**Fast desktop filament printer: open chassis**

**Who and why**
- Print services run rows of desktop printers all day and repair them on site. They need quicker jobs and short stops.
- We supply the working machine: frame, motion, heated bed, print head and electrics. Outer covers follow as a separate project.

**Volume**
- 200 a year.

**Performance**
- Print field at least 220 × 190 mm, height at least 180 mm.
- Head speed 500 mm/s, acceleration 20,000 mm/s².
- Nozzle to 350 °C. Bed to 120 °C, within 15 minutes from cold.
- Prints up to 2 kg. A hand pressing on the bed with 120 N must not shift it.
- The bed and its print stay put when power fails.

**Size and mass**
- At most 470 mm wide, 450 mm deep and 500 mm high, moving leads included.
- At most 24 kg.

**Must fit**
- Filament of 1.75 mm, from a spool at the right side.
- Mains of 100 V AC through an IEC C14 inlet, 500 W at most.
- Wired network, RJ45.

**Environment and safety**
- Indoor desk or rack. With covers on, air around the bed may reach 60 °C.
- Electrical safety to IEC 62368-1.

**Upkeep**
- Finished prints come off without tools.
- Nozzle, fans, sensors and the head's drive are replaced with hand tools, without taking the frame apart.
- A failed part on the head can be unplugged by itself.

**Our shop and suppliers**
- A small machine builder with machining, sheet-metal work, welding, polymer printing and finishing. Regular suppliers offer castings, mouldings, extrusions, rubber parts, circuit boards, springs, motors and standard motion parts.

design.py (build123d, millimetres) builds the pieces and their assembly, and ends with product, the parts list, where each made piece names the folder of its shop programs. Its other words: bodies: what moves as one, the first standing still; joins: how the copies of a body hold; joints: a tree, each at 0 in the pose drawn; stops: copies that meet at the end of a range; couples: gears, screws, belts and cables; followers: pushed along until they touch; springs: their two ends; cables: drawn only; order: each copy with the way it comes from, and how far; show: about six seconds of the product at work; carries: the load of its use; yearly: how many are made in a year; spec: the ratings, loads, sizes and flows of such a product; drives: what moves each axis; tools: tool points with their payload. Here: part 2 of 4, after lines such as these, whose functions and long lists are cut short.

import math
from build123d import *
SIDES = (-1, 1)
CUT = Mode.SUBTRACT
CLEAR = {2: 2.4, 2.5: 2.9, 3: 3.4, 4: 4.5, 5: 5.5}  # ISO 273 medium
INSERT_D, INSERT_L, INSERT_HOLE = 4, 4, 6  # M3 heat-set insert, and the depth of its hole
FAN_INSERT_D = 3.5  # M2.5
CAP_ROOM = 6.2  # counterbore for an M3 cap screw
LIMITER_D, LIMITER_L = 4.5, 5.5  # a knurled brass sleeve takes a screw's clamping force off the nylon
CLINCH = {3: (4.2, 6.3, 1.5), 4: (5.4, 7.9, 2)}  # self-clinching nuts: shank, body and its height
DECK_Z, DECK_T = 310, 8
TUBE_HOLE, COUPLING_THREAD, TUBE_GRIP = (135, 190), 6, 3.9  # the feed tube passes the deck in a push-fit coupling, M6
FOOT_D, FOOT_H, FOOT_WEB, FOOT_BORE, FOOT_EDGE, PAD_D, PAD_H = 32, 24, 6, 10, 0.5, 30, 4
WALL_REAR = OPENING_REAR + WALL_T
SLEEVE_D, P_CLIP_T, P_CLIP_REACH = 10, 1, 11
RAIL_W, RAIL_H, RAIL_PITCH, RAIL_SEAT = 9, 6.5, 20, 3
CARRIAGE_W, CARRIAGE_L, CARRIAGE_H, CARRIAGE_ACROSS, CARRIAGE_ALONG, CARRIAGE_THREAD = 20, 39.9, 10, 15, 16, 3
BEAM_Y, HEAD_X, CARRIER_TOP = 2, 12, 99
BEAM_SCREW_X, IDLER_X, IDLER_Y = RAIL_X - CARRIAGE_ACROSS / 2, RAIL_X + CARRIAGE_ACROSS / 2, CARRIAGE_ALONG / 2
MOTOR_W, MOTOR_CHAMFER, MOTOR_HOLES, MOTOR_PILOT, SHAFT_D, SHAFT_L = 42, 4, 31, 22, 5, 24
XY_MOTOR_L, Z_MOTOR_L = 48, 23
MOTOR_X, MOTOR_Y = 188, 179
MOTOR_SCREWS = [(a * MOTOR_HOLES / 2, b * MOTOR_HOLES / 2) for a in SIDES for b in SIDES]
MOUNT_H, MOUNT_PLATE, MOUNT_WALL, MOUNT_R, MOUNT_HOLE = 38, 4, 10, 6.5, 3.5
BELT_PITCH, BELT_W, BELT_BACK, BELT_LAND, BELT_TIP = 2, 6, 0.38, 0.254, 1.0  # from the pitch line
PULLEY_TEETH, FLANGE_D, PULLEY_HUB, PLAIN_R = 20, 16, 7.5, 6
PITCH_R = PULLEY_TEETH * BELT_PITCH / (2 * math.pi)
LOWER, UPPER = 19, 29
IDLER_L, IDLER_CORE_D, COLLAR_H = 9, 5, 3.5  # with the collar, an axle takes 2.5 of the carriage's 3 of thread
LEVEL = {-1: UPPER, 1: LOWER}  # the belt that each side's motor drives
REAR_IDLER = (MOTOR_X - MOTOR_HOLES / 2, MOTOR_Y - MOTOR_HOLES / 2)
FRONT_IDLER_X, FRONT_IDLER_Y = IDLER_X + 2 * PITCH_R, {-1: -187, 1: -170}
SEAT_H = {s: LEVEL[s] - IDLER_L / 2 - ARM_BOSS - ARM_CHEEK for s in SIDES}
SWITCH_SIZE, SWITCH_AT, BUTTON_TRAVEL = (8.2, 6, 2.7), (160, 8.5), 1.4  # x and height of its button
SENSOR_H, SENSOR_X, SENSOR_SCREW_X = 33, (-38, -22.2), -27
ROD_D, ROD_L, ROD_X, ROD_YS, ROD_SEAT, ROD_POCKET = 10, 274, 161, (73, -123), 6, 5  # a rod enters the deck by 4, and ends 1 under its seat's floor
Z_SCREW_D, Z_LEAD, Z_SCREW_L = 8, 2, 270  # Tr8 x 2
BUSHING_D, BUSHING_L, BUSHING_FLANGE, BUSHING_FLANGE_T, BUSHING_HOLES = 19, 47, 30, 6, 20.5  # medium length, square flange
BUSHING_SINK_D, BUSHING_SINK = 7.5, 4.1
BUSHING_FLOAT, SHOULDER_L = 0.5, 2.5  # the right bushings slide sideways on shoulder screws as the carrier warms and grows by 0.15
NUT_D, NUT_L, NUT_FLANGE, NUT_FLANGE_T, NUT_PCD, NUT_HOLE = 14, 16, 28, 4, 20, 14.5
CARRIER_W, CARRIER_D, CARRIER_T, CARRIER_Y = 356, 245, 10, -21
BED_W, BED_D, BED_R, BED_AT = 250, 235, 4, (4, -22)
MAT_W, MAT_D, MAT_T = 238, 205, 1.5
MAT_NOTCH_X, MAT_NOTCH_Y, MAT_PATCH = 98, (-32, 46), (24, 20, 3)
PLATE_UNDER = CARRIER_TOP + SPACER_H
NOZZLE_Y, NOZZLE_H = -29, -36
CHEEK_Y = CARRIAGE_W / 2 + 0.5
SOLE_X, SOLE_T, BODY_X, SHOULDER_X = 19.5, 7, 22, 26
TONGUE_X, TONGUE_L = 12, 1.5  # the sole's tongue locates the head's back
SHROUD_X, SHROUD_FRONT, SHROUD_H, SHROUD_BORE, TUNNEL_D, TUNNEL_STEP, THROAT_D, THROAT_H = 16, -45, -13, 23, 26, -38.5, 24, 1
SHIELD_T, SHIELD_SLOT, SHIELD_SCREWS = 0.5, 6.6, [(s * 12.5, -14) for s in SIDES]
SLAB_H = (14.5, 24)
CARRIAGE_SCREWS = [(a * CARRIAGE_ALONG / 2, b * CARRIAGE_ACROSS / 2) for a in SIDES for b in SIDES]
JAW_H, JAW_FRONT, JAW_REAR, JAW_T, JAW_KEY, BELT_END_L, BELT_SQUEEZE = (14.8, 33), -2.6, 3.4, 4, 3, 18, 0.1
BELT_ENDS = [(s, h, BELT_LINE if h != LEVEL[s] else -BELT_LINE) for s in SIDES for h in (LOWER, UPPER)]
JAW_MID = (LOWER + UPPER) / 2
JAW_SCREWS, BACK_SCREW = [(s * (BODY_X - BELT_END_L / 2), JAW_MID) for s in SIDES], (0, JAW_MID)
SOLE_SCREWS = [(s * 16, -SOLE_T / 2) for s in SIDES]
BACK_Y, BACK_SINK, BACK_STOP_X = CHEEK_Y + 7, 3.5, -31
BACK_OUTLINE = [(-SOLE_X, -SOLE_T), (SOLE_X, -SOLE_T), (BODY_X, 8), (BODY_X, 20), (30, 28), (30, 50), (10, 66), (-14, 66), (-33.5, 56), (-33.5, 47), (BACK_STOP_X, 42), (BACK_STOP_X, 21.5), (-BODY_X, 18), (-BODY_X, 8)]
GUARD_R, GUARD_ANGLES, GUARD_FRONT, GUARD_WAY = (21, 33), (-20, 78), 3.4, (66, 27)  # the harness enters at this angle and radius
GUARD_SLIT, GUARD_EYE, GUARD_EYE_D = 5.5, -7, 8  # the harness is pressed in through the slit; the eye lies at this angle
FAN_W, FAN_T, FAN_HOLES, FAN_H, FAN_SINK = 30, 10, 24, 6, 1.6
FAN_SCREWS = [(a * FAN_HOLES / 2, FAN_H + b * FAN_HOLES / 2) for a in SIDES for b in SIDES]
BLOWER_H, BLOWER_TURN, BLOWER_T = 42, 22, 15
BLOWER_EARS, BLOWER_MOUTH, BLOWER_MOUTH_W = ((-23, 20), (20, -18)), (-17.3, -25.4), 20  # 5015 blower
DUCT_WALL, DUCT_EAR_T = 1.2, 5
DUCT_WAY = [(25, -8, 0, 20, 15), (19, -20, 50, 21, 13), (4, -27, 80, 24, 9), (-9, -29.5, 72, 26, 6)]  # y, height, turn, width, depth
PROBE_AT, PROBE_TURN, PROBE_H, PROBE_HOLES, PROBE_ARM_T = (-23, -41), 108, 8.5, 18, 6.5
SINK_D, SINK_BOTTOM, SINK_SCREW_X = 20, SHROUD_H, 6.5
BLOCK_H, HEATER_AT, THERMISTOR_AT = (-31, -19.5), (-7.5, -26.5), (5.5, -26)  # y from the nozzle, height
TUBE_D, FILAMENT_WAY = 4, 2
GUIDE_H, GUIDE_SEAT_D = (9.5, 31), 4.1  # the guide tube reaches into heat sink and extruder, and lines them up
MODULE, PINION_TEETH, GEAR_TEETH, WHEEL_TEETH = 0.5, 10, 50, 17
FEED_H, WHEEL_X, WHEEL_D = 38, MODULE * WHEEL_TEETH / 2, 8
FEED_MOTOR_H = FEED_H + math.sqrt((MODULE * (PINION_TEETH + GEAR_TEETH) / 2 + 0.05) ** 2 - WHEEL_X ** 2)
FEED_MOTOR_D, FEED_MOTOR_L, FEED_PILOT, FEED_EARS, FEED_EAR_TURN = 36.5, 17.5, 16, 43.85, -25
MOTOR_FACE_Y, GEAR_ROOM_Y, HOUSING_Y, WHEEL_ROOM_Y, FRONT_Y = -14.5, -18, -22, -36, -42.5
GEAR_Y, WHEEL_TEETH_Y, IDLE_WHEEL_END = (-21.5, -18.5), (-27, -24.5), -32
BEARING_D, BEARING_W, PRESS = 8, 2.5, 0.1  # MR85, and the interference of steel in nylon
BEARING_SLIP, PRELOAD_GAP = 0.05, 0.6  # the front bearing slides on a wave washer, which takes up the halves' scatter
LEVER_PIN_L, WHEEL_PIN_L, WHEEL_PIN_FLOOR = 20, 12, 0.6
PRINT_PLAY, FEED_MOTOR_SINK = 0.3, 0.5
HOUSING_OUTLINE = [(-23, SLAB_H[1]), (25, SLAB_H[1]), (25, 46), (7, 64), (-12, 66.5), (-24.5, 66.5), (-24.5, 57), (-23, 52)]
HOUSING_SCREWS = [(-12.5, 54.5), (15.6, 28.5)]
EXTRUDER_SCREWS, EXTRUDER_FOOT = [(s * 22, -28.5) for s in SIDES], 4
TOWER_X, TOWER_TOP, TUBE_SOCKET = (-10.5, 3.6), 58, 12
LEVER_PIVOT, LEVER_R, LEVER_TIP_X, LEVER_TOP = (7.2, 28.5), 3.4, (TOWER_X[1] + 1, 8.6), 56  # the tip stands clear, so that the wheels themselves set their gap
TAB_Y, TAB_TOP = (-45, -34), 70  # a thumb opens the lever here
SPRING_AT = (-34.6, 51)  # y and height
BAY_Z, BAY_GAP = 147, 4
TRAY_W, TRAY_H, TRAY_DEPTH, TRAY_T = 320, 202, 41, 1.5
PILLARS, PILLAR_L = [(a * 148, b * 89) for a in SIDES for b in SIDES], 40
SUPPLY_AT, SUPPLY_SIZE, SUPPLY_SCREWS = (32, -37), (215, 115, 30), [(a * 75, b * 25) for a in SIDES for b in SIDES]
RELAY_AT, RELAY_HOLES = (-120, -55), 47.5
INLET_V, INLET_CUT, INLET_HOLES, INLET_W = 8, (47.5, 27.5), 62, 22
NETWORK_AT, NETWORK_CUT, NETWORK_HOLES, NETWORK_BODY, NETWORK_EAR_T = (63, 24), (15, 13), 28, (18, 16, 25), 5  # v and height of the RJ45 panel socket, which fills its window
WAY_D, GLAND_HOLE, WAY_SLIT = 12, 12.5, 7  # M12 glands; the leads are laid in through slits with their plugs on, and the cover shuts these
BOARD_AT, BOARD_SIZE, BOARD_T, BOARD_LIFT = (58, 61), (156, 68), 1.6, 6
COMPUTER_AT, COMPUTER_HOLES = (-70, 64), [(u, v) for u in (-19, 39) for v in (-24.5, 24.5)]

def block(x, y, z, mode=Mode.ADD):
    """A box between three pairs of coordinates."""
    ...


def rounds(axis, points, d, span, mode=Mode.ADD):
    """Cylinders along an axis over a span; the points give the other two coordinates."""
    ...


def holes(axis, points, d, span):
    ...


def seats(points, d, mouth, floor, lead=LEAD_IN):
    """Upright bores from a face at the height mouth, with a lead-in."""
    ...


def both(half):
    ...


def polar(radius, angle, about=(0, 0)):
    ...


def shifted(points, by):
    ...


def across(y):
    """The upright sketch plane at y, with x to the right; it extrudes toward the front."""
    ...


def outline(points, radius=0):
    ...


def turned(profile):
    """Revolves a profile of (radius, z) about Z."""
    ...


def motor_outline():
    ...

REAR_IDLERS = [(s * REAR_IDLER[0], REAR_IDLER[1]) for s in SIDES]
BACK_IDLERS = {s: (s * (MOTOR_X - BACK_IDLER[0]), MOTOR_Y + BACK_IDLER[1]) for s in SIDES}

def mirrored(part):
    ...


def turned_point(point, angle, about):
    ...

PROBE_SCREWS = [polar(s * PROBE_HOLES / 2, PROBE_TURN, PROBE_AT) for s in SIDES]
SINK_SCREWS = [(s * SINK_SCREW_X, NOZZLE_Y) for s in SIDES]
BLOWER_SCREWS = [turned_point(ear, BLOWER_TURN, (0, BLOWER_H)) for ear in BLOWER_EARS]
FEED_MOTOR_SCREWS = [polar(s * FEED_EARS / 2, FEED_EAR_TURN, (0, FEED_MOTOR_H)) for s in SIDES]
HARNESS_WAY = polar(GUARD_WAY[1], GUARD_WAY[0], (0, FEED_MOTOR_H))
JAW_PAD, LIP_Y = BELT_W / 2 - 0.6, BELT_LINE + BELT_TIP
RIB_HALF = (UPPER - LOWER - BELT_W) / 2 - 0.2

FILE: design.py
def make_head_body():
    with BuildPart() as body:
        block(both(SHOULDER_X), (SHROUD_FRONT, -CHEEK_Y), SLAB_H)  # the extruder's seat
        chamfer(body.edges().filter_by(Axis.Z).group_by(Axis.Y)[0], SHOULDER_X - SHROUD_X)
        block(both(SHROUD_X), (SHROUD_FRONT, -CHEEK_Y), (SHROUD_H, SLAB_H[0]))
        block((-BODY_X, SHOULDER_X), (-20, -CHEEK_Y - 4), (2, SLAB_H[0]))  # its right end meets the Y carriage
        block((BODY_X, SHOULDER_X), (-CHEEK_Y - 4, -CHEEK_Y), (SLAB_H[0], SLAB_H[1]), CUT)
        block(both(SOLE_X), (-20, CHEEK_Y), (-SOLE_T, 0))
        block(both(TONGUE_X), (CHEEK_Y, CHEEK_Y + TONGUE_L), (-SOLE_T, 0))
        block(both(BODY_X), (MOTOR_FACE_Y + 0.3, JAW_FRONT), JAW_H)
        block(both(BODY_X - BELT_END_L - 0.2), (JAW_FRONT, CHEEK_Y), JAW_H)  # it carries the head's back
        block(both(BODY_X), (JAW_FRONT, LIP_Y), (JAW_H[0], LOWER - BELT_W / 2 - 0.2))  # the belts slide in on this lip and on the ribs, under their loosened jaws
        for side in SIDES:
            block((side * (BODY_X - BELT_END_L + JAW_KEY), side * BODY_X), (JAW_FRONT, LIP_Y), (JAW_MID - RIB_HALF, JAW_MID + RIB_HALF))
        for side, h, line in BELT_ENDS:  # the belts' backs lie on these pads
            block((side * (BODY_X - BELT_END_L), side * BODY_X), (JAW_FRONT, line - BELT_BACK), (h - JAW_PAD, h + JAW_PAD))
        with BuildSketch(Plane.XY.offset(PROBE_H)):
            with Locations(PROBE_AT):
                SlotCenterToCenter(PROBE_HOLES, 9, rotation=PROBE_TURN)
            add(outline([PROBE_SCREWS[0], (-SHROUD_X + 1, SHROUD_FRONT), (-SHROUD_X + 1, NOZZLE_Y), PROBE_SCREWS[1]]))
        extrude(amount=PROBE_ARM_T)
        holes("Z", [(0, NOZZLE_Y)], SHROUD_BORE, (SHROUD_H, SLAB_H[0]))
        holes("Y", [(0, FAN_H)], TUNNEL_D, (SHROUD_FRONT, TUNNEL_STEP))
        holes("Y", [(0, THROAT_H)], THROAT_D, (TUNNEL_STEP, NOZZLE_Y))  # the air steps down to the fins
        block(both(SHROUD_X), (NOZZLE_Y - 4, NOZZLE_Y + 8), (-11, 9), CUT)  # the air leaves to both sides
        holes("Z", [(0, NOZZLE_Y)], TUBE_D + 0.4, SLAB_H)
        holes("Z", SINK_SCREWS, LIMITER_D, SLAB_H)
        holes("Z", SINK_SCREWS, CAP_ROOM, (SLAB_H[0] + LIMITER_L, SLAB_H[1]))
        holes("Z", CARRIAGE_SCREWS, LIMITER_D, (-SOLE_T, 0))  # MGN9H carriage
        holes("Z", CARRIAGE_SCREWS, CAP_ROOM - 0.4, (-SOLE_T, -LIMITER_L))
        holes("Z", SHIELD_SCREWS, 1.7, (SHROUD_H, SHROUD_H + 7.5))
        holes("Z", EXTRUDER_SCREWS, INSERT_D, (SLAB_H[1] - INSERT_HOLE, SLAB_H[1]))
        holes("Z", PROBE_SCREWS, INSERT_D, (PROBE_H, PROBE_H + PROBE_ARM_T - 1.5))
        holes("Y", FAN_SCREWS, FAN_INSERT_D, (SHROUD_FRONT, SHROUD_FRONT + INSERT_HOLE - 1))
        holes("Y", JAW_SCREWS, INSERT_D, (JAW_FRONT - INSERT_HOLE, JAW_FRONT))
        holes("Y", JAW_SCREWS, INSERT_D + 0.6, (JAW_FRONT, LIP_Y))
        holes("Y", SOLE_SCREWS + [BACK_SCREW], INSERT_D, (CHEEK_Y - INSERT_HOLE, CHEEK_Y))
    return body.part


def make_heat_shield():
    """Bright sheet between the heater block and the nylon; the heat sink's lowest fin cools it."""
    with BuildPart() as shield:
        with BuildSketch():
            with Locations((0, (SHROUD_FRONT - CHEEK_Y) / 2)):
                RectangleRounded(2 * SHROUD_X, -CHEEK_Y - SHROUD_FRONT, 1.5)
            with Locations((0, -CHEEK_Y)):
                SlotCenterToCenter(2 * (-CHEEK_Y - NOZZLE_Y), SHIELD_SLOT, rotation=90, mode=CUT)
            with Locations(*SHIELD_SCREWS):
                Circle(CLEAR[2] / 2, mode=CUT)
        extrude(amount=SHIELD_T)
    return shield.part


def belt_teeth(length):
    """Where the teeth stand on a straight piece of belt."""
    count = int(length / BELT_PITCH)
    return [(length - (count - 1) * BELT_PITCH) / 2 + k * BELT_PITCH for k in range(count)]


def make_belt_jaw():
    """Lies about its screw, on which it rocks: it meets nothing but its two belt ends, and squeezes both alike."""
    half = BELT_END_L / 2
    with BuildPart() as jaw:
        block(both(half), (JAW_REAR, JAW_REAR + JAW_T), both(UPPER - JAW_MID + BELT_W / 2))
        block((-half, JAW_KEY - half), (0, JAW_REAR), both(RIB_HALF - 0.2))  # the key hooks behind the body's rib
        for _, h, line in BELT_ENDS[2:]:
            face = line + BELT_LAND - BELT_SQUEEZE
            block(both(half), (face, JAW_REAR), (h - JAW_MID - JAW_PAD, h - JAW_MID + JAW_PAD))
            with Locations(*[(s - half, face, h - JAW_MID) for s in belt_teeth(BELT_END_L)]):
                Box(1.2, 2 * BELT_TIP, 2 * JAW_PAD, mode=CUT)  # 2GT
        holes("Y", [(0, 0)], CLEAR[3], (JAW_REAR, JAW_REAR + JAW_T))
    return jaw.part


def make_head_back():
    """Carries the blower, the X sensor and the harness."""
    centre, (low, high) = (0, FEED_MOTOR_H), GUARD_ANGLES
    with BuildPart() as back:
        extrude(across(BACK_Y) * outline(BACK_OUTLINE, 2), BACK_Y - CHEEK_Y, dir=(0, -1, 0))
        with BuildSketch(across(BACK_Y)):
            with Locations(centre):
                Circle(GUARD_R[1])
                Circle(GUARD_R[0], mode=CUT)
            add(outline([centre, polar(70, low, centre), polar(70, high, centre)]), mode=Mode.INTERSECT)
            with Locations(polar(GUARD_R[1], GUARD_WAY[0], centre)):
                Rectangle(2 * (GUARD_R[1] - GUARD_WAY[1]), GUARD_SLIT, rotation=GUARD_WAY[0], mode=CUT)
        extrude(amount=BACK_Y - GUARD_FRONT)
        block(both(TONGUE_X + 0.2), (CHEEK_Y, CHEEK_Y + TONGUE_L + PRINT_PLAY), (-SOLE_T, 0.2), CUT)
        holes("Y", SOLE_SCREWS + [BACK_SCREW], CLEAR[3], (CHEEK_Y, BACK_Y))
        holes("Y", [BACK_SCREW], CAP_ROOM, (BACK_Y - BACK_SINK, BACK_Y))
        holes("Y", BLOWER_SCREWS, INSERT_D, (BACK_Y - INSERT_HOLE + 0.5, BACK_Y))
        holes("Y", [(SENSOR_SCREW_X, SENSOR_H)], 1.7, (CHEEK_Y, BACK_Y))
        holes("Y", [HARNESS_WAY], 7.4, (GUARD_FRONT, BACK_Y))
        holes("Y", [polar(GUARD_WAY[1], GUARD_EYE, centre)], GUARD_EYE_D, (GUARD_FRONT, BACK_Y))
    return back.part


def duct_sections(inset):
    x, h = turned_point(BLOWER_MOUTH, BLOWER_TURN, (0, BLOWER_H))
    lean = math.radians(BLOWER_TURN)
    mouth = Plane((x, BACK_Y + BLOWER_T / 2, h), x_dir=(math.cos(lean), 0, math.sin(lean)), z_dir=(-math.sin(lean), 0, math.cos(lean)))
    places = [(mouth, BLOWER_MOUTH_W, BLOWER_T)] + [(Plane(Location((0, y, h), (-turn, 0, 0))), w, d) for y, h, turn, w, d in DUCT_WAY]
    return [place * RectangleRounded(w - 2 * inset, d - 2 * inset, 2 - inset, mode=Mode.PRIVATE) for place, w, d in places]


def make_duct():
    outer, inner = duct_sections(0), duct_sections(DUCT_WALL)
    with BuildPart() as duct:
        loft(outer, ruled=True)
        with BuildSketch(across(BACK_Y + DUCT_EAR_T)):
            with Locations((0, SOLE_SCREWS[0][1])):
                SlotCenterToCenter(2 * SOLE_SCREWS[1][0], SOLE_T)
        extrude(amount=DUCT_EAR_T)
        loft(inner, ruled=True, mode=CUT)
        holes("Y", SOLE_SCREWS, CLEAR[3], (BACK_Y, BACK_Y + DUCT_EAR_T))
        block(both(BODY_X), (CHEEK_Y, BACK_Y), (-SOLE_T - 0.5, 0), CUT)
    return duct.part


FEED_AXIS = [(-WHEEL_X, FEED_H)]


def make_extruder_housing():
    whole = (HOUSING_Y, MOTOR_FACE_Y)
    with BuildPart() as housing:
        extrude(across(MOTOR_FACE_Y) * outline(HOUSING_OUTLINE, 3), MOTOR_FACE_Y - HOUSING_Y, dir=(0, -1, 0))
        holes("Y", FEED_AXIS, MODULE * (GEAR_TEETH + 2) + 1, (HOUSING_Y, GEAR_ROOM_Y))
        block((-WHEEL_X - 7, -WHEEL_X + 7), (HOUSING_Y, GEAR_ROOM_Y), (SLAB_H[1], FEED_H), CUT)
        holes("Y", [(0, FEED_MOTOR_H)], 8, whole)
        holes("Y", [(0, FEED_MOTOR_H)], FEED_PILOT + 2 * PRINT_PLAY, (MOTOR_FACE_Y - 1.5, MOTOR_FACE_Y))  # the motor slides to set the gears' mesh
        holes("Y", FEED_AXIS, BEARING_D - 0.8, whole)
        holes("Y", FEED_AXIS, BEARING_D - PRESS, (GEAR_ROOM_Y, GEAR_ROOM_Y + BEARING_W))
        holes("Y", FEED_MOTOR_SCREWS + HOUSING_SCREWS, CLEAR[3], whole)
        holes("Y", FEED_MOTOR_SCREWS, CAP_ROOM, (HOUSING_Y, HOUSING_Y + FEED_MOTOR_SINK))
        holes("Y", HOUSING_SCREWS, CAP_ROOM - 0.4, (MOTOR_FACE_Y - 3.5, MOTOR_FACE_Y))
    return housing.part


LEVER_Y = (HOUSING_Y - PRINT_PLAY - WHEEL_PIN_FLOOR - WHEEL_PIN_L, HOUSING_Y - PRINT_PLAY)
LEVER_ROOM_Y = LEVER_Y[0] - PRINT_PLAY  # this wall keeps the wheel's pin in
LUG_Y = WHEEL_TEETH_Y[1]


def make_extruder_front():
    foot, flange_y = (SLAB_H[1], SLAB_H[1] + EXTRUDER_FOOT), HOUSING_Y - INSERT_HOLE + 0.2
    with BuildPart() as front:
        block(TOWER_X, (FRONT_Y, HOUSING_Y), (SLAB_H[1], TOWER_TOP))
        chamfer(front.edges().filter_by(Axis.X).group_by(Axis.Z)[-1].sort_by(Axis.Y)[0], 4)
        with BuildSketch(Plane.XY.offset(foot[0])):
            add(outline([(-SHOULDER_X, HOUSING_Y), (-SHOULDER_X, -33), (-14, FRONT_Y), (14, FRONT_Y), (SHOULDER_X, -33), (SHOULDER_X, HOUSING_Y)], 1.5))
        extrude(amount=EXTRUDER_FOOT)
        block((0, HOUSING_SCREWS[1][0]), (FRONT_Y + 2, HOUSING_Y), (foot[0], LEVER_PIVOT[1] + LEVER_R))
        rounds("Y", [LEVER_PIVOT], 2 * LEVER_R, (FRONT_Y, LEVER_ROOM_Y))
        rounds("Y", HOUSING_SCREWS, 7.2, (flange_y, HOUSING_Y))
        holes("Y", FEED_AXIS, WHEEL_D + 2.2, (WHEEL_ROOM_Y, HOUSING_Y))
        holes("Y", [(WHEEL_X, FEED_H)], WHEEL_D + 2.6, (LEVER_ROOM_Y, HOUSING_Y))
        block((LEVER_PIVOT[0] - LEVER_R - 0.6, LEVER_PIVOT[0] + LEVER_R + 1.5), (LEVER_ROOM_Y, LUG_Y), (foot[0], FEED_H), CUT)  # the lever's fork
        holes("Y", FEED_AXIS, SHAFT_D + 1, (FRONT_Y, WHEEL_ROOM_Y))
        holes("Y", FEED_AXIS, BEARING_D + BEARING_SLIP, (WHEEL_ROOM_Y - BEARING_W - PRELOAD_GAP, WHEEL_ROOM_Y))
        holes("Y", [LEVER_PIVOT], 3 - PRESS, (FRONT_Y, HOUSING_Y))
        holes("Y", HOUSING_SCREWS, INSERT_D, (HOUSING_Y - INSERT_L - 0.8, HOUSING_Y))
        holes("X", [SPRING_AT], CLEAR[3], TOWER_X)
        holes("X", [SPRING_AT], INSERT_D, (TOWER_X[0], TOWER_X[1] - 3))  # the insert goes in from the left
        holes("X", [SPRING_AT], INSERT_D + 0.8, (TOWER_X[0], TOWER_X[1] - 3 - INSERT_L))
        holes("Z", [(0, NOZZLE_Y)], FILAMENT_WAY, (foot[0], TOWER_TOP))
        with Locations((0, NOZZLE_Y, GUIDE_H[1] + 1.5)):  # the lead-in under the wheels
            Cone(FILAMENT_WAY / 2, TUBE_D / 2, 4, align=(Align.CENTER, Align.CENTER, Align.MIN), mode=CUT)
        seats([(0, NOZZLE_Y)], TUBE_GRIP, TOWER_TOP, TOWER_TOP - TUBE_SOCKET)
        seats([(0, NOZZLE_Y)], GUIDE_SEAT_D, foot[0], GUIDE_H[1])
        holes("Z", EXTRUDER_SCREWS, CLEAR[3], foot)
    return front.part


def make_lever():
    (x, h), (near, far) = LEVER_PIVOT, LEVER_TIP_X
    with BuildPart() as lever:
        with BuildSketch(across(LEVER_Y[1])):
            with Locations(LEVER_PIVOT, (WHEEL_X, FEED_H)):
                Circle(LEVER_R)
            add(outline([(x - 3, h), (x + LEVER_R, h), (x + LEVER_R, h + 4.5), (11.6, FEED_H - 2), (11.6, FEED_H + 5), (far, FEED_H + 9), (far, LEVER_TOP), (near, LEVER_TOP), (near, FEED_H), (x - 3, FEED_H)]))
        extrude(amount=LEVER_Y[1] - LEVER_Y[0])
        with BuildSketch(Plane.YZ.offset(near)):  # the spring's seat and the thumb tab
            add(outline([(SPRING_AT[0] - 4, SPRING_AT[1] - 4), (SPRING_AT[0] + 4, SPRING_AT[1] - 4), (SPRING_AT[0] + 4, LEVER_TOP), (TAB_Y[1], LEVER_TOP + 4), (TAB_Y[1], TAB_TOP),
                         (TAB_Y[0], TAB_TOP), (TAB_Y[0], LEVER_TOP)], 1.5))
        extrude(amount=far - near, dir=(1, 0, 0))
        block((0, 12), (LUG_Y - PRINT_PLAY, LEVER_Y[1]), (h - LEVER_R, h + LEVER_R + 2.6), CUT)
        holes("Y", [(WHEEL_X, FEED_H)], WHEEL_D + 2.4, (IDLE_WHEEL_END - PRINT_PLAY, WHEEL_TEETH_Y[1] + PRINT_PLAY))
        holes("Y", [(WHEEL_X, FEED_H)], 3 - PRESS, (LEVER_Y[0], LEVER_Y[1] - WHEEL_PIN_FLOOR))
        holes("Y", [LEVER_PIVOT], 3 + PRINT_PLAY, LEVER_Y)
        with BuildSketch(Plane.YZ.offset(near)):
            with Locations(SPRING_AT):
                SlotOverall(4.6, CLEAR[3], rotation=90)
        extrude(amount=far - near, mode=CUT)
    return lever.part


# Standard parts

def hexagon(flats, z, mode=Mode.ADD):
    extrude(Plane.XY.offset(z[0]) * outline([polar(flats / math.sqrt(3), a) for a in range(0, 360, 60)]), z[1] - z[0], dir=(0, 0, 1), mode=mode)


def make_cap_screw(d, length):  # ISO 4762
    head, key = {3: (5.5, 2.5), 4: (7, 3), 5: (8.5, 4)}[d]
    with BuildPart() as screw:
        turned([(0, -length), (0.4 * d, -length), (d / 2, 0.1 * d - length), (d / 2, 0), (head / 2, 0), (head / 2, 0.9 * d), (head / 2 - 0.1 * d, d), (0, d)])
        hexagon(key, (0.45 * d, d), CUT)
    return screw.part


def make_button_screw(d, length):  # ISO 7380
    head, key = {2.5: (4.7, 1.5), 3: (5.7, 2), 4: (7.6, 2.5)}[d]
    high = 0.55 * d
    with BuildPart() as screw:
        with BuildSketch(Plane.XZ):
            with BuildLine():
                Polyline((0.21 * head, high), (0, high), (0, -length), (0.4 * d, -length), (d / 2, 0.1 * d - length), (d / 2, 0), (head / 2, 0), (head / 2, 0.15 * high))
                RadiusArc((0.21 * head, high), (head / 2, 0.15 * high), 0.62 * head)
            make_face()
        revolve(axis=Axis.Z)
        hexagon(key, (0.4 * high, high), CUT)
    return screw.part


def make_shoulder_screw():  # shoulder 4, thread M3 x 6
    with BuildPart() as screw:
        turned([(0, -SHOULDER_L - 6), (1.2, -SHOULDER_L - 6), (1.5, -SHOULDER_L - 5.7), (1.5, -SHOULDER_L), (2, -SHOULDER_L), (2, 0), (3.5, 0), (3.5, 2.7), (3.2, 3), (0, 3)])
        hexagon(2.5, (1.2, 3), CUT)
    return screw.part


def make_set_screw(length):  # ISO 4026 M3
    with BuildPart() as screw:
        turned([(0, -length), (1.15, -length), (1.5, 0.35 - length), (1.5, 0), (0, 0)])
        hexagon(1.5, (-0.39 * length, 0), CUT)
    return screw.part


def make_tapping_screw(length):  # 2.2
    with BuildPart() as screw:
        turned([(0, -length), (0.2, -length), (1.1, 1.75 - length), (1.1, 0), (2.1, 0), (2.1, 1.05), (1.4, 1.8), (0, 1.8)])
        block(both(1), both(0.25), (0.9, 1.8), CUT)
        block(both(0.25), both(1), (0.9, 1.8), CUT)
    return screw.part


def make_nut(d):  # ISO 4032, and ISO 4035 for M12
    flats, height = {3: (5.5, 2.4), 4: (7, 3.2), 12: (18, 6)}[d]
    with BuildPart() as nut:
        hexagon(flats, (0, height))
        holes("Z", [(0, 0)], d, (0, d))
    return nut.part


def make_clinch_nut(d):
    shank, body, height = CLINCH[d]
    with BuildPart() as nut:
        turned([(d / 2, -0.9), (shank / 2, -0.9), (shank / 2, 0), (body / 2, 0), (body / 2, height), (d / 2, height)])
    return nut.part


def make_ring(d, bore, z):
    """Washers, inserts, pressed standoffs and plain tubes."""
    with BuildPart() as ring:
        rounds("Z", [(0, 0)], d, z)
        holes("Z", [(0, 0)], bore, z)
    return ring.part


def make_pin(d, length, edge=0.2):
    """Dowels and disc magnets."""
    with BuildPart() as pin:
        rounds("Z", [(0, 0)], d, (0, length))
        chamfer(pin.edges().filter_by(GeomType.CIRCLE), edge)
    return pin.part


def make_bearing_ring(outer):
    race = [(3.1, 0), (3.1, 0.8), (3.4, 0.8), (3.4, BEARING_W - 0.8), (3.1, BEARING_W - 0.8), (3.1, BEARING_W)]
    if outer:
        race = [(r + 0.01, z + (0.01 if z > BEARING_W / 2 else -0.01) * (0 < z < BEARING_W)) for r, z in race]
    side = (BEARING_D if outer else SHAFT_D) / 2
    with BuildPart() as ring:
        turned(race + [(side, BEARING_W), (side, 0)])
    return ring.part


def make_pillar():
    with BuildPart() as pillar:
        hexagon(5.5, (0, PILLAR_L))
        holes("Z", [(0, 0)], 3, (0, 8))
        holes("Z", [(0, 0)], 3, (PILLAR_L - 8, PILLAR_L))
    return pillar.part


def make_foot_pad():
    with BuildPart() as pad:
        turned([(FOOT_BORE / 2, 0), (PAD_D / 2, 0), (PAD_D / 2 - 1, -PAD_H), (FOOT_BORE / 2, -PAD_H)])
    return pad.part


def make_gland():  # M12 x 1.5
    with BuildPart() as gland:
        turned([(0, -8), (6, -8), (6, 5.5), (8.35, 5.5), (8.35, 16.5), (6, 22), (0, 22)])
        hexagon(15, (0, 3.5))
        holes("Z", [(0, 0)], 6.6, (-8, 22))
    return gland.part


def make_lead_clip():
    with BuildPart() as clip:
        block(both(9), both(9), (-1.5, 0))
        block(both(5), both(4), (-9.5, 0))
        holes("Y", [(0, -5)], 7, both(4))
        block(both(1.4), both(4), (-9.5, -5), CUT)  # the leads snap in here
    return clip.part


def make_p_clip():
    """About its screw, on the wall's face; the loop lies toward -y."""
    loop = [(-P_CLIP_REACH, SLEEVE_D / 2 + P_CLIP_T)]
    with BuildPart() as clip:
        block(both(4.5), (-P_CLIP_REACH, 4.5), (0, 2 * P_CLIP_T))
        rounds("X", loop, SLEEVE_D + 2 * P_CLIP_T, both(4.5))
        holes("X", loop, SLEEVE_D, both(4.5))
        holes("Z", [(0, 0)], CLEAR[3], (0, 2 * P_CLIP_T))
    return clip.part


def make_coupling():  # push-fit, M6, bored through for a tube of 4
    with BuildPart() as coupling:
        rounds("Z", [(0, 0)], COUPLING_THREAD, (-6, 0))
        hexagon(10, (0, 10))
        rounds("Z", [(0, 0)], 6.5, (10, 12))
        rounds("Z", [(0, 0)], 9, (12, 13.5))  # the collet's release ring
        holes("Z", [(0, 0)], TUBE_D + 0.1, (-6, 13.5))
    return coupling.part


def make_grommet(t, hole=WAY_D):
    bore, groove, lip = hole / 2 - 1.8, hole / 2, hole / 2 + 1.5
    with BuildPart() as grommet:
        turned([(bore, -1.5), (lip - 0.7, -1.5), (lip, 0), (groove, 0), (groove, t), (lip, t), (lip - 0.7, t + 1.5), (bore, t + 1.5)])
    return grommet.part


# Guides

def rail_section(play=0):
    half = RAIL_W / 2 + play
    side = [(half, 0), (half, 3.6 + play), (half - 0.9, 4.2 + play), (half - 0.9, 5 - play), (half, 5.6 - play), (half, RAIL_H + 2 * play)]
    return outline(side + [(-x, z) for x, z in side[::-1]])

def make_rail(length, count):  # MGN9
    with BuildPart() as rail:
        extrude(Plane.XZ * rail_section(), length / 2, both=True)
        places = [(0, RAIL_PITCH * (k - (count - 1) / 2)) for k in range(count)]
        holes("Z", places, 3.5, (0, RAIL_H))
        holes("Z", places, 6, (RAIL_SEAT, RAIL_H))
    return rail.part


CARRIAGE_HOLES = [(y, x) for x, y in CARRIAGE_SCREWS]


def make_carriage():  # MGN9H
    with BuildPart() as carriage:
        block(both(CARRIAGE_W / 2), both(15), (2, CARRIAGE_H))
        block(both(CARRIAGE_W / 2 - 0.2), both(CARRIAGE_L / 2), (2, CARRIAGE_H - 0.2))  # the end caps with their wipers
        extrude(Plane.XZ * rail_section(0.02), CARRIAGE_L, both=True, mode=CUT)
        holes("Z", CARRIAGE_HOLES, 3, (CARRIAGE_H - CARRIAGE_THREAD - 0.8, CARRIAGE_H))
    return carriage.part


def make_rod():
    with BuildPart() as rod:
        add(make_pin(ROD_D, ROD_L, 0.5))
        holes("Z", [(0, 0)], 5, (0, 14))
    return rod.part


def make_bushing():
    with BuildPart() as bushing:
        block(both(BUSHING_FLANGE / 2), both(BUSHING_FLANGE / 2), (-BUSHING_FLANGE_T, 0))
        chamfer(bushing.edges().filter_by(Axis.Z), 2)
        rounds("Z", [(0, 0)], BUSHING_D - 0.01, (0, BUSHING_L - BUSHING_FLANGE_T))
        chamfer(bushing.edges().group_by(Axis.Z)[-1], 0.5)
        holes("Z", [(0, 0)], ROD_D + 0.04, (-BUSHING_FLANGE_T, BUSHING_L))
        holes("Z", [(0, 0)], BUSHING_D - 3, (BUSHING_L - BUSHING_FLANGE_T - 0.6, BUSHING_L))  # the seal lies below the rim
        corners = [(a * BUSHING_HOLES / 2, b * BUSHING_HOLES / 2) for a in SIDES for b in SIDES]
        holes("Z", corners, CLEAR[4], (-BUSHING_FLANGE_T, 0))
        holes("Z", corners, BUSHING_SINK_D, (-BUSHING_FLANGE_T, BUSHING_SINK - BUSHING_FLANGE_T))
    return bushing.part


def make_z_nut():  # Tr8 x 2
    with BuildPart() as nut:
        rounds("Z", [(0, 0)], NUT_FLANGE, (-NUT_FLANGE_T, 0))
        rounds("Z", [(0, 0)], NUT_D, (0, NUT_L - NUT_FLANGE_T))
        chamfer(nut.edges().group_by(Axis.Z)[-1], 0.5)
        holes("Z", [(0, 0)], Z_SCREW_D, (-NUT_FLANGE_T, NUT_L))
        holes("Z", [polar(NUT_PCD / 2, a) for a in range(0, 360, 90)], CLEAR[3], (-NUT_FLANGE_T, 0))
    return nut.part


# Motors: the mounting face lies on z = 0, the shaft points up

MOTOR_THREAD, MOTOR_PLUG, ROTOR_D, END_BELL = 5, (5.5, 16, 10), 25, 6


def make_motor(length, shaft):  # NEMA 17
    with BuildPart() as motor:
        extrude(motor_outline(), -length)
        rounds("Z", [(0, 0)], MOTOR_PILOT, (0, 2))
        block((MOTOR_W / 2, MOTOR_W / 2 + MOTOR_PLUG[0]), both(MOTOR_PLUG[1] / 2), (-length, MOTOR_PLUG[2] - length))
        holes("Z", [(0, 0)], ROTOR_D + 0.4, (END_BELL - length - 0.1, 0.1 - END_BELL))
        holes("Z", [(0, 0)], shaft + 0.06, (1.5 - length, 2))
        holes("Z", MOTOR_SCREWS, 3, (-MOTOR_THREAD, 0))
    return motor.part


def make_xy_rotor():
    with BuildPart() as rotor:
        rounds("Z", [(0, 0)], SHAFT_D, (2 - XY_MOTOR_L, SHAFT_L))
        chamfer(rotor.edges().group_by(Axis.Z)[-1], 0.3)
        rounds("Z", [(0, 0)], ROTOR_D, (END_BELL - XY_MOTOR_L, -END_BELL))
        block((SHAFT_D / 2 - 0.5, SHAFT_D), both(SHAFT_D), (4, SHAFT_L), CUT)
    return rotor.part


def make_z_screw():
    with BuildPart() as screw:
        rounds("Z", [(0, 0)], Z_SCREW_D, (2 - Z_MOTOR_L, Z_SCREW_L))
        chamfer(screw.edges().group_by(Axis.Z)[-1], 1)
        rounds("Z", [(0, 0)], ROTOR_D, (END_BELL - Z_MOTOR_L, -END_BELL))
    return screw.part


# Belt drive

def pulley_teeth():
    with BuildSketch(mode=Mode.PRIVATE) as teeth:
        Circle(PITCH_R - BELT_LAND)
        with PolarLocations(PITCH_R - BELT_LAND - 0.2, PULLEY_TEETH):
            Circle(0.6, mode=CUT)
    return teeth.sketch


PULLEY_FACE = BELT_W / 2 + 0.4
SET_SCREW_Z = -PULLEY_FACE - PULLEY_HUB / 2


def make_pulley():  # 2GT, 20 teeth
    with BuildPart() as pulley:
        extrude(pulley_teeth(), PULLEY_FACE, both=True)
        rounds("Z", [(0, 0)], FLANGE_D, (PULLEY_FACE, PULLEY_FACE + 1.2))
        rounds("Z", [(0, 0)], FLANGE_D, (-PULLEY_FACE - PULLEY_HUB, -PULLEY_FACE))
        holes("Z", [(0, 0)], SHAFT_D + 0.02, both(20))
        holes("X", [(0, SET_SCREW_Z)], 3, (0, FLANGE_D))
        holes("Y", [(0, SET_SCREW_Z)], 3, (0, FLANGE_D))
    return pulley.part


def make_idler(toothed):
    rim = IDLER_L / 2 - 0.25
    with BuildPart() as idler:
        if toothed:
            extrude(pulley_teeth(), PULLEY_FACE, both=True)
        else:
            rounds("Z", [(0, 0)], 2 * PLAIN_R, both(PULLEY_FACE))
        for s in SIDES:
            rounds("Z", [(0, 0)], FLANGE_D, (s * PULLEY_FACE, s * rim))
            holes("Z", [(0, 0)], 9, (s * (rim - 0.4), s * rim))  # the bearings' shields
        holes("Z", [(0, 0)], IDLER_CORE_D + 0.04, both(rim))
        holes("Z", [(0, 0)], IDLER_CORE_D + 1.04, both(2.02))
    return idler.part


def make_idler_core():
    with BuildPart() as core:
        rounds("Z", [(0, 0)], IDLER_CORE_D, both(IDLER_L / 2))
        rounds("Z", [(0, 0)], IDLER_CORE_D + 1, both(2))
        holes("Z", [(0, 0)], 3.04, both(IDLER_L))
    return core.part


def toothed_side(start, heading, length, bare=0):
    """The corners of a straight run's toothed side, which is its right."""
    corner = lambda s, depth: polar(depth, heading - 90, polar(s, heading, start))
    tooth = ((-0.55, BELT_LAND), (-0.35, BELT_TIP), (0.35, BELT_TIP), (0.55, BELT_LAND))
    return [corner(0, BELT_LAND), *[corner(bare + s + ds, depth) for s in belt_teeth(length - 2 * bare) for ds, depth in tooth], corner(length, BELT_LAND)]


def belt_way(front_y):
    """The upper belt's way round the tensioner's idler, the pulley, the back idler and the far rear idler: each wheel's centre, its pitch
    radius (positive where the teeth lie on it), the heading on which the belt comes, and the angle through which it turns there."""
    wheels = [((-FRONT_IDLER_X, front_y), PITCH_R), ((-MOTOR_X, MOTOR_Y), PITCH_R), (BACK_IDLERS[-1], -PLAIN_R - BELT_BACK), (REAR_IDLER, PITCH_R)]
    tangents = [math.degrees(math.atan2(b[1] - a[1], b[0] - a[0]) - math.asin((ra - rb) / math.dist(a, b))) for (a, ra), (b, rb) in zip(wheels, wheels[1:])]
    return [(centre, r, come, -((come - go) % 360) if r > 0 else (go - come) % 360) for (centre, r), come, go in zip(wheels, [-90] + tangents, tangents + [-90])]


def belt(front_y):
    """The stretch of a belt that keeps its place while the head moves."""
    way, edges = belt_way(front_y), []
    for centre, r, come, wrap in way:  # the teeth that lie in a wheel's grooves are left out
        edges += [Edge.make_three_point_arc(*[polar(r + side, come + 90 + wrap * f, centre) for f in (0, 0.5, 1)]) for side in (BELT_BACK, -BELT_LAND)]
    for (a, ra, _, _), (b, rb, heading, _) in zip(way, way[1:]):
        start, end = polar(ra, heading + 90, a), polar(rb, heading + 90, b)
        edges.append(Edge.make_line(polar(BELT_BACK, heading + 90, start), polar(BELT_BACK, heading + 90, end)))
        edges += Wire.make_polygon(toothed_side(start, heading, math.dist(start, end), 3), close=False).edges()
    edges += [Edge.make_line(polar(r + BELT_BACK, 0, centre), polar(r - BELT_LAND, 0, centre)) for centre, r, _, _ in (way[0], way[-1])]
    with BuildPart() as band:
        extrude(Face(Wire(edges)).moved(Pos(0, 0, -BELT_W / 2)), BELT_W, dir=(0, 0, 1), clean=False)
    return band.part


def make_upper_belt():
    return belt(FRONT_IDLER_Y[-1])


def make_lower_belt():
    return mirrored(belt(FRONT_IDLER_Y[1]))


def make_belt_end():
    with BuildPart() as end:
        extrude(outline([(BELT_END_L, -BELT_BACK), *toothed_side((BELT_END_L, 0), 180, BELT_END_L), (0, -BELT_BACK)]), BELT_W / 2, both=True)
    return end.part


# Extruder parts lie along y as in the head, about their own axes

def gear(teeth, turn, shift=0):
    """Involute teeth of 20 degrees; one of them points at the angle turn."""
    pitch = MODULE * teeth / 2
    base, tip, root = pitch * math.cos(math.radians(20)), pitch + MODULE * (1 + shift), pitch - MODULE * (1.25 - shift)
    involute = lambda r: math.tan(a := math.acos(min(base / r, 1))) - a
    half = lambda r: math.degrees((math.pi / 2 + 2 * shift * math.tan(math.radians(20)) - 0.06) / teeth + involute(pitch) - involute(r))
    low = max(base, root)
    edges = []
    for k in range(teeth):
        at = turn + 360 * k / teeth
        for s in SIDES:
            edges.append(Edge.make_three_point_arc(*[polar(r, at + s * half(r)) for r in (low, (low + tip) / 2, tip)]))
            if low > root:
                edges.append(Edge.make_line(polar(root, at + s * half(low)), polar(low, at + s * half(low))))
        edges.append(Edge.make_line(polar(tip, at - half(tip)), polar(tip, at + half(tip))))
        edges.append(Edge.make_line(polar(root, at + half(low)), polar(root, at + 360 / teeth - half(low))))
    return Face(Wire(edges))


MESH_ANGLE = math.degrees(math.atan2(FEED_MOTOR_H - FEED_H, WHEEL_X))
FEED_EAR_T, FEED_SET_Y = 3, -33.4


def make_feed_motor():
    rear, ears = MOTOR_FACE_Y + FEED_MOTOR_L, shifted(FEED_MOTOR_SCREWS, (0, -FEED_MOTOR_H))
    with BuildPart() as motor:
        rounds("Y", [(0, 0)], FEED_MOTOR_D, (MOTOR_FACE_Y, rear))
        chamfer(motor.edges().group_by(Axis.Y)[-1], 1)
        with BuildSketch(across(MOTOR_FACE_Y)):
            SlotCenterToCenter(FEED_EARS, 7, rotation=FEED_EAR_TURN)
        extrude(amount=-FEED_EAR_T)
        rounds("Y", [(0, 0)], FEED_PILOT, (MOTOR_FACE_Y - 1, MOTOR_FACE_Y))
        holes("Y", [(0, 0)], 18.4, (MOTOR_FACE_Y + 3.9, rear - 3.9))
        holes("Y", [(0, 0)], 3.06, (MOTOR_FACE_Y - 1, rear - 1))
        holes("Y", ears, 3, (MOTOR_FACE_Y, MOTOR_FACE_Y + FEED_EAR_T))
    return motor.part


def make_feed_rotor():
    rear = MOTOR_FACE_Y + FEED_MOTOR_L
    with BuildPart() as rotor:
        rounds("Y", [(0, 0)], 3, (GEAR_Y[0], rear - 1.5))
        rounds("Y", [(0, 0)], 18, (MOTOR_FACE_Y + 4, rear - 4))
        extrude(across(GEAR_Y[0] + 5) * gear(PINION_TEETH, MESH_ANGLE + 180, 0.35), 5, dir=(0, -1, 0))
    return rotor.part


def make_feed_shaft():
    with BuildPart() as shaft:
        rounds("Y", [(0, 0)], SHAFT_D, (FRONT_Y + 1, GEAR_ROOM_Y + BEARING_W))
        chamfer(shaft.edges().filter_by(GeomType.CIRCLE), 0.3)
        block((-SHAFT_D, 0.5 - SHAFT_D / 2), (FEED_SET_Y - 2, FEED_SET_Y + 2), both(SHAFT_D), CUT)
    return shaft.part


def make_feed_gear():
    with BuildPart() as wheel:
        extrude(across(GEAR_Y[1]) * gear(GEAR_TEETH, MESH_ANGLE + 180 / GEAR_TEETH, -0.35), GEAR_Y[1] - GEAR_Y[0], dir=(0, -1, 0))
        rounds("Y", [(0, 0)], 6, (GEAR_Y[1], GEAR_ROOM_Y))
        rounds("Y", [(0, 0)], WHEEL_D - 0.4, (WHEEL_TEETH_Y[1], GEAR_Y[0]))
        holes("Y", [(0, 0)], SHAFT_D, (WHEEL_TEETH_Y[1], GEAR_ROOM_Y))
    return wheel.part


def feed_wheel(end, bore, turn):
    with BuildPart() as wheel:
        rounds("Y", [(0, 0)], WHEEL_D, (end, WHEEL_TEETH_Y[0]))
        extrude(across(WHEEL_TEETH_Y[1]) * gear(WHEEL_TEETH, turn), WHEEL_TEETH_Y[1] - WHEEL_TEETH_Y[0], dir=(0, -1, 0))
        with Locations((0, NOZZLE_Y, 0)):
            Torus(WHEEL_X + 0.5, 1.25, rotation=(90, 0, 0), mode=CUT)  # the hobbed groove leaves 1.5 for the 1.75 filament
        holes("Y", [(0, 0)], bore, (end, WHEEL_TEETH_Y[1]))
    return wheel.part


def make_drive_wheel():
    with BuildPart() as wheel:
        add(feed_wheel(WHEEL_ROOM_Y + 0.3, SHAFT_D + 0.02, 0))
        rounds("Y", [(0, 0)], 6, (WHEEL_ROOM_Y, WHEEL_ROOM_Y + 0.3))
        holes("Y", [(0, 0)], SHAFT_D + 0.02, (WHEEL_ROOM_Y, NOZZLE_Y))
        holes("X", [(FEED_SET_Y, 0)], 3, (-WHEEL_D, 0))
    return wheel.part


def make_idle_wheel():
    return feed_wheel(IDLE_WHEEL_END, 3.04, 180 + 180 / WHEEL_TEETH)


# Hot end: about the nozzle's axis, at the head's heights

BREAK_TOP, NOZZLE_TOP, SINK_CAP = -3, -24.5, 5.5


def make_heat_sink():
    with BuildPart() as sink:
        rounds("Z", [(0, 0)], 9, (SINK_BOTTOM, SLAB_H[0]))
        rounds("Z", [(0, 0)], SINK_D, (SLAB_H[0] - SINK_CAP, SLAB_H[0]))
        for k in range(9):
            rounds("Z", [(0, 0)], SINK_D, (SINK_BOTTOM + 2.4 * k, SINK_BOTTOM + 2.4 * k + 1))
        holes("Z", [(0, 0)], FILAMENT_WAY, (SINK_BOTTOM, SLAB_H[0]))
        seats([(0, 0)], GUIDE_SEAT_D, SLAB_H[0], GUIDE_H[0])
        holes("Z", [(0, 0)], 6, (SINK_BOTTOM, BREAK_TOP))
        holes("Z", shifted(SINK_SCREWS, (0, -NOZZLE_Y)), 3, (SLAB_H[0] - SINK_CAP, SLAB_H[0]))
    return sink.part


def make_guide_tube():
    (low, high), bore = GUIDE_H, FILAMENT_WAY / 2
    with BuildPart() as tube:
        turned([(bore, low), (TUBE_D / 2, low), (TUBE_D / 2, high), (bore + 0.5, high), (bore, high - 1.2)])  # its mouth is countersunk
    return tube.part


def make_heat_break():
    bore = FILAMENT_WAY / 2
    with BuildPart() as tube:
        turned([(bore, NOZZLE_TOP), (3, NOZZLE_TOP), (3, BLOCK_H[1]), (1.4, BLOCK_H[1]), (1.4, SINK_BOTTOM - 1), (3, SINK_BOTTOM - 1), (3, BREAK_TOP), (bore, BREAK_TOP)])
    return tube.part


def make_heater_block():
    with BuildPart() as heat:
        block(both(8), (-12.5, 8), BLOCK_H)
        chamfer(heat.edges().filter_by(Axis.Z), 1)
        holes("Z", [(0, 0)], 6, BLOCK_H)
        holes("X", [HEATER_AT], 6, both(8))
        holes("X", [THERMISTOR_AT], 3, both(8))
    return heat.part


def make_nozzle():  # M6 x 1, 0.4
    with BuildPart() as nozzle:
        hexagon(7, (NOZZLE_H + 2, BLOCK_H[0] - 0.5))
        turned([(0, NOZZLE_H), (0.6, NOZZLE_H), (2.2, NOZZLE_H + 2), (3, NOZZLE_H + 2), (3, NOZZLE_TOP), (0, NOZZLE_TOP)])
        holes("Z", [(0, 0)], FILAMENT_WAY, (NOZZLE_H + 1.5, NOZZLE_TOP))
        holes("Z", [(0, 0)], 0.4, (NOZZLE_H, NOZZLE_TOP))
    return nozzle.part


# Fans, sensors and electrics

def make_fan(width, pitch, sink=0):
    corners = [(a * pitch / 2, b * pitch / 2) for a in SIDES for b in SIDES]
    with BuildPart() as fan:
        for z in (0, FAN_T - 2.5):
            with BuildSketch(Plane.XY.offset(z)):
                RectangleRounded(width, width, 1.5)
            extrude(amount=2.5)
        rounds("Z", [(0, 0)], width - 0.4, (0, FAN_T))
        rounds("Z", corners, 5, (0, FAN_T))
        holes("Z", [(0, 0)], width - 2, (0, FAN_T))
        holes("Z", corners, CLEAR[2.5] if sink else 3.2, (0, FAN_T))
        if sink:
            holes("Z", corners, 5, (FAN_T - sink, FAN_T))
        rounds("Z", [(0, 0)], 0.55 * width, (0, FAN_T - 0.5))
        with PolarLocations(0.37 * width, 3):
            Box(0.22 * width, 1.6, 1, align=(Align.CENTER, Align.CENTER, Align.MIN))
        with Locations((0, 0, FAN_T / 2 + 0.5)):
            with PolarLocations(0.33 * width, 7):
                Box(0.22 * width, 0.8, 8, rotation=(42, 0, 0))
    return fan.part


def scroll(inset, bottom):
    left, right = BLOWER_MOUTH[0] - BLOWER_MOUTH_W / 2 + inset, BLOWER_MOUTH[0] + BLOWER_MOUTH_W / 2 - inset
    tongue = (right, inset - 20.5)
    with BuildSketch(mode=Mode.PRIVATE) as shape:
        with BuildLine():
            ThreePointArc(tongue, polar(22.6 - inset, -55), (23.7 - inset, 0))
            ThreePointArc((23.7 - inset, 0), (0, 25.6 - inset), (left, 0))
            Polyline((left, 0), (left, bottom), (right, bottom), tongue)
        make_face()
    return shape.sketch


def make_blower():  # 5015
    with BuildPart() as blower:
        extrude(scroll(0, BLOWER_MOUTH[1]), BLOWER_T, dir=(0, 0, -1))
        extrude(Plane.XY.offset(-1.3) * scroll(1.2, BLOWER_MOUTH[1] - 1), BLOWER_T - 2.6, dir=(0, 0, -1), mode=CUT)
        for ear in BLOWER_EARS:
            with BuildSketch():
                with Locations(polar(math.hypot(*ear) - 1, way := math.degrees(math.atan2(ear[1], ear[0])))):
                    SlotCenterToCenter(2, 7, rotation=way)
            extrude(amount=-BLOWER_T)
        holes("Z", BLOWER_EARS, 3.4, (-BLOWER_T, 0))
        holes("Z", [(0, 0)], 31.5, (-BLOWER_T, -BLOWER_T / 2))
        rounds("Z", [(0, 0)], 24, (1.5 - BLOWER_T, -1))
        with Locations((0, 0, -BLOWER_T / 2 + 0.5)):
            with PolarLocations(15, 17):
                Box(7, 0.6, 10, rotation=(0, 0, 20))
    return blower.part


PROBE_FLANGE_T = 2.3


def make_probe():
    """A solenoid pin probe, hanging from its flange, with the pin drawn in."""
    with BuildPart() as probe:
        with BuildSketch():
            SlotCenterToCenter(PROBE_HOLES, 8)
            Circle(5.75)
        extrude(amount=-PROBE_FLANGE_T)
        turned([(0, 0), (5.5, 0), (5.5, -10), (6.2, -10), (6.2, -31), (3.5, -36.3), (1, -36.3), (1, -40.3), (0, -41)])
        holes("Z", [(s * PROBE_HOLES / 2, 0) for s in SIDES], 3.2, (-PROBE_FLANGE_T, 0))
    return probe.part


SENSOR_T = 2.5


def make_x_sensor():
    with BuildPart() as sensor:
        block(SENSOR_X, (CHEEK_Y - SENSOR_T, CHEEK_Y), (SENSOR_H - 4.5, SENSOR_H + 4.5))
        block((SENSOR_X[0] + 1.5, SENSOR_X[0] + 4), (CHEEK_Y - 2 * SENSOR_T, CHEEK_Y - SENSOR_T), (SENSOR_H - 1, SENSOR_H + 3))
        holes("Y", [(SENSOR_SCREW_X, SENSOR_H)], CLEAR[2], (0, CHEEK_Y))
    return sensor.part


def make_y_switch():
    w, depth, t = SWITCH_SIZE
    with BuildPart() as switch:
        block(both(w / 2), (0, depth), both(t / 2))
        block(both(1.03), (0, 2 + BUTTON_TRAVEL), both(0.63), CUT)
        block(both(1.63), (1, 2 + BUTTON_TRAVEL), both(0.63), CUT)
    return switch.part


def make_y_switch_button():
    with BuildPart() as button:
        block(both(1), (-BUTTON_TRAVEL, 2), both(0.6))
        block(both(1.6), (1, 2), both(0.6))
    return button.part


def make_heater_mat():
    with BuildPart() as mat:
        with BuildSketch():
            RectangleRounded(MAT_W, MAT_D, 6)
        extrude(amount=-MAT_T)
        block((MAT_NOTCH_X, MAT_W / 2), MAT_NOTCH_Y, (-MAT_T, 0), CUT)
        block((MAT_NOTCH_X - MAT_PATCH[0], MAT_NOTCH_X), both(MAT_PATCH[1] / 2), (-MAT_T - MAT_PATCH[2], -MAT_T))  # the leads leave this patch
    return mat.part


LUG_T = 1


def make_lug(body, screw=3):
    """A tab for a screw, with a body of that size beside it: a thermal fuse, a sensor or a crimp."""
    with BuildPart() as lug:
        with BuildSketch():
            with Locations((0, 2)):
                SlotCenterToCenter(4, screw + 3.5, rotation=90)
        extrude(amount=LUG_T)
        block(both(body[0] / 2), (4.5, 4.5 + body[1]), (0, body[2]))
        holes("Z", [(0, 0)], screw + 0.2, (0, LUG_T))
    return lug.part


SUPPLY_TERMINALS = {name: (8 - SUPPLY_SIZE[0] / 2, 38 - 9.5 * k) for k, name in enumerate(("+V", "+V2", "-V", "-V2", "PE", "N", "L"))}
TERMINAL_H, SUPPLY_THREAD = 19, 3  # no screw may go deeper into its floor


def make_supply():
    length, width, height = SUPPLY_SIZE
    with BuildPart() as supply:
        block(both(length / 2), both(width / 2), (0, height))
        block((-length / 2, 17 - length / 2), both(width / 2 - 1.5), (7, height), CUT)
        block((1.5 - length / 2, 15 - length / 2), (-25, 44), (7, TERMINAL_H + 2))
        for u, v in SUPPLY_TERMINALS.values():
            block((u - 7, u + 5), (v - 4, v + 4), (TERMINAL_H - 2, height), CUT)
        with Locations((15, 0, height)):
            with GridLocations(12, 50, 13, 2):
                Box(4, 40, 2, mode=CUT)  # vents
        holes("Z", SUPPLY_SCREWS, 4, (0, SUPPLY_THREAD + 1))
    return supply.part


RELAY_TERMINALS, RELAY_H, RELAY_FOOT = {"~1": (-13, 21), "~2": (13, 21), "+": (-13, -21), "-": (13, -21)}, 20, 3


def make_relay():
    with BuildPart() as relay:
        block(both(22.5), both(29), (0, RELAY_H + 3))
        for s in SIDES:
            block(both(6), (s * 18, s * 29), (RELAY_FOOT, RELAY_H + 3), CUT)
        for u, v in RELAY_TERMINALS.values():
            block((u - 5, u + 5), (v - 5, v + 5), (RELAY_H - 1, RELAY_H + 3), CUT)
        holes("Z", [(0, s * RELAY_HOLES / 2) for s in SIDES], CLEAR[4], (0, RELAY_FOOT))
    return relay.part


INLET_T, INLET_DEPTH, INLET_TABS = 3, 32, {"L": -14, "N": 0, "PE": 14}


def make_inlet():  # IEC 60320 C14
    with BuildPart() as inlet:
        with BuildSketch():
            RectangleRounded(INLET_HOLES + 9, 31, 4)
        extrude(amount=INLET_T)
        block(both(INLET_CUT[0] / 2 - 0.3), both(INLET_CUT[1] / 2 - 0.3), (6 - INLET_DEPTH, 0))
        extrude(Plane.XY.offset(INLET_T) * outline([(5, -12.2), (17, -12.2), (21.5, -7.5), (21.5, 7.5), (17, 12.2), (5, 12.2)]), 16, dir=(0, 0, -1), mode=CUT)
        for x, y in ((11, -7), (11, 7), (15, 0)):
            block((x - 2, x + 2), (y - 1, y + 1), (INLET_T - 16, 0))
        block((-22, -10), both(9.5), (INLET_T, INLET_T + 3))  # the rocker
        block((-7, 2), both(12), (INLET_T, INLET_T + 0.8))  # the fuse drawer
        for x in INLET_TABS.values():
            block((x - 2.4, x + 2.4), both(0.4), (-INLET_DEPTH, 6 - INLET_DEPTH))
        holes("Z", [(s * INLET_HOLES / 2, 0) for s in SIDES], CLEAR[3], (0, INLET_T))
    return inlet.part


def make_network_socket():  # RJ45; it lies behind the panel, whose inner face is z = 0
    w, h, depth = NETWORK_BODY
    with BuildPart() as socket:
        with BuildSketch():
            SlotCenterToCenter(NETWORK_HOLES, 8)
        extrude(amount=-NETWORK_EAR_T)
        block(both(w / 2), both(h / 2), (-depth, 0))
        block(both(NETWORK_CUT[0] / 2 - 0.2), both(NETWORK_CUT[1] / 2 - 0.2), (0, TRAY_T))
        block(both(5.95), (-2.5, 4.5), (TRAY_T - 14, TRAY_T), CUT)
        block(both(3.1), (-5, -2.5), (TRAY_T - 14, TRAY_T), CUT)
        holes("Z", [(s * NETWORK_HOLES / 2, 0) for s in SIDES], 3, (-NETWORK_EAR_T, 0))
    return socket.part


def make_computer():
    with BuildPart() as computer:
        with BuildSketch():
            RectangleRounded(85, 56, 3)
            with Locations(*COMPUTER_HOLES):
                Circle(2.75 / 2, mode=CUT)
        extrude(amount=BOARD_T)
        for v, width, height in ((-18, 16, 13.5), (1, 14, 15), (19, 14, 15)):  # network and USB sockets
            block((-44, -24.5), (v - width / 2, v + width / 2), (BOARD_T, height))
        block((-15, 35), (-27, -22), (BOARD_T, 10))  # the pin header
        block((6, 21), (-11, 4), (BOARD_T, 8))  # the processor's heat sink
    return computer.part


UP, DOWN, LEFT, RIGHT, FRONT, REAR = (0, 0, 1), (0, 0, -1), (-1, 0, 0), (1, 0, 0), (0, -1, 0), (0, 1, 0)
DECK = Pos(0, 0, DECK_Z)
BEAM = Pos(0, BEAM_Y, DECK_Z)
HEAD = Pos(HEAD_X, BEAM_Y, DECK_Z)
PLATE = Pos(*BED_AT, PLATE_UNDER)
BAY = Plane((0, WALL_REAR + BAY_GAP, BAY_Z), x_dir=LEFT, z_dir=REAR).location
INLET = BAY * Plane((-TRAY_W / 2, INLET_V, INLET_W), x_dir=FRONT, z_dir=LEFT).location
NETWORK = BAY * Plane((TRAY_T - TRAY_W / 2, *NETWORK_AT), x_dir=FRONT, z_dir=LEFT).location
CARRIER_UNDER = CARRIER_TOP - CARRIER_T
COVER_W = TRAY_T + PILLAR_L
FLIP = {-1: Rot(180, 0, 0), 1: Rot(0, 180, 0)}
MOTORS = {s: DECK * Pos(s * MOTOR_X, MOTOR_Y, MOUNT_H) * FLIP[s] for s in SIDES}
PULLEYS = [DECK * Pos(s * MOTOR_X, MOTOR_Y, LEVEL[s]) * Rot(0, 90 + s * 90, 0) for s in SIDES]
ARMS = {s: DECK * Pos(0, FRONT_IDLER_Y[s], SEAT_H[s]) for s in SIDES}
TOOTHED_IDLERS = ([(s * FRONT_IDLER_X, FRONT_IDLER_Y[s], LEVEL[s]) for s in SIDES] + [(*at, LEVEL[-s]) for s, at in zip(SIDES, REAR_IDLERS)]
                  + [(s * IDLER_X, BEAM_Y + IDLER_Y, LEVEL[-s]) for s in SIDES])
PLAIN_IDLERS = [(*BACK_IDLERS[s], LEVEL[s]) for s in SIDES] + [(s * IDLER_X, BEAM_Y - IDLER_Y, LEVEL[s]) for s in SIDES]
UNDER_MOUNTS, ON_BEAM = TOOTHED_IDLERS[2:4] + PLAIN_IDLERS[:2], TOOTHED_IDLERS[4:] + PLAIN_IDLERS[2:]


def row(frame, points, level, way):
    """Places whose z points one way, on a face at that level; the points give the other two coordinates."""
    k = [abs(c) for c in way].index(1)
    return [frame * Plane((*p[:k], level, *p[k:]), z_dir=way).location for p in points]


def at_level(idlers, level):
    return [(x, y) for x, y, h in idlers if h == level]
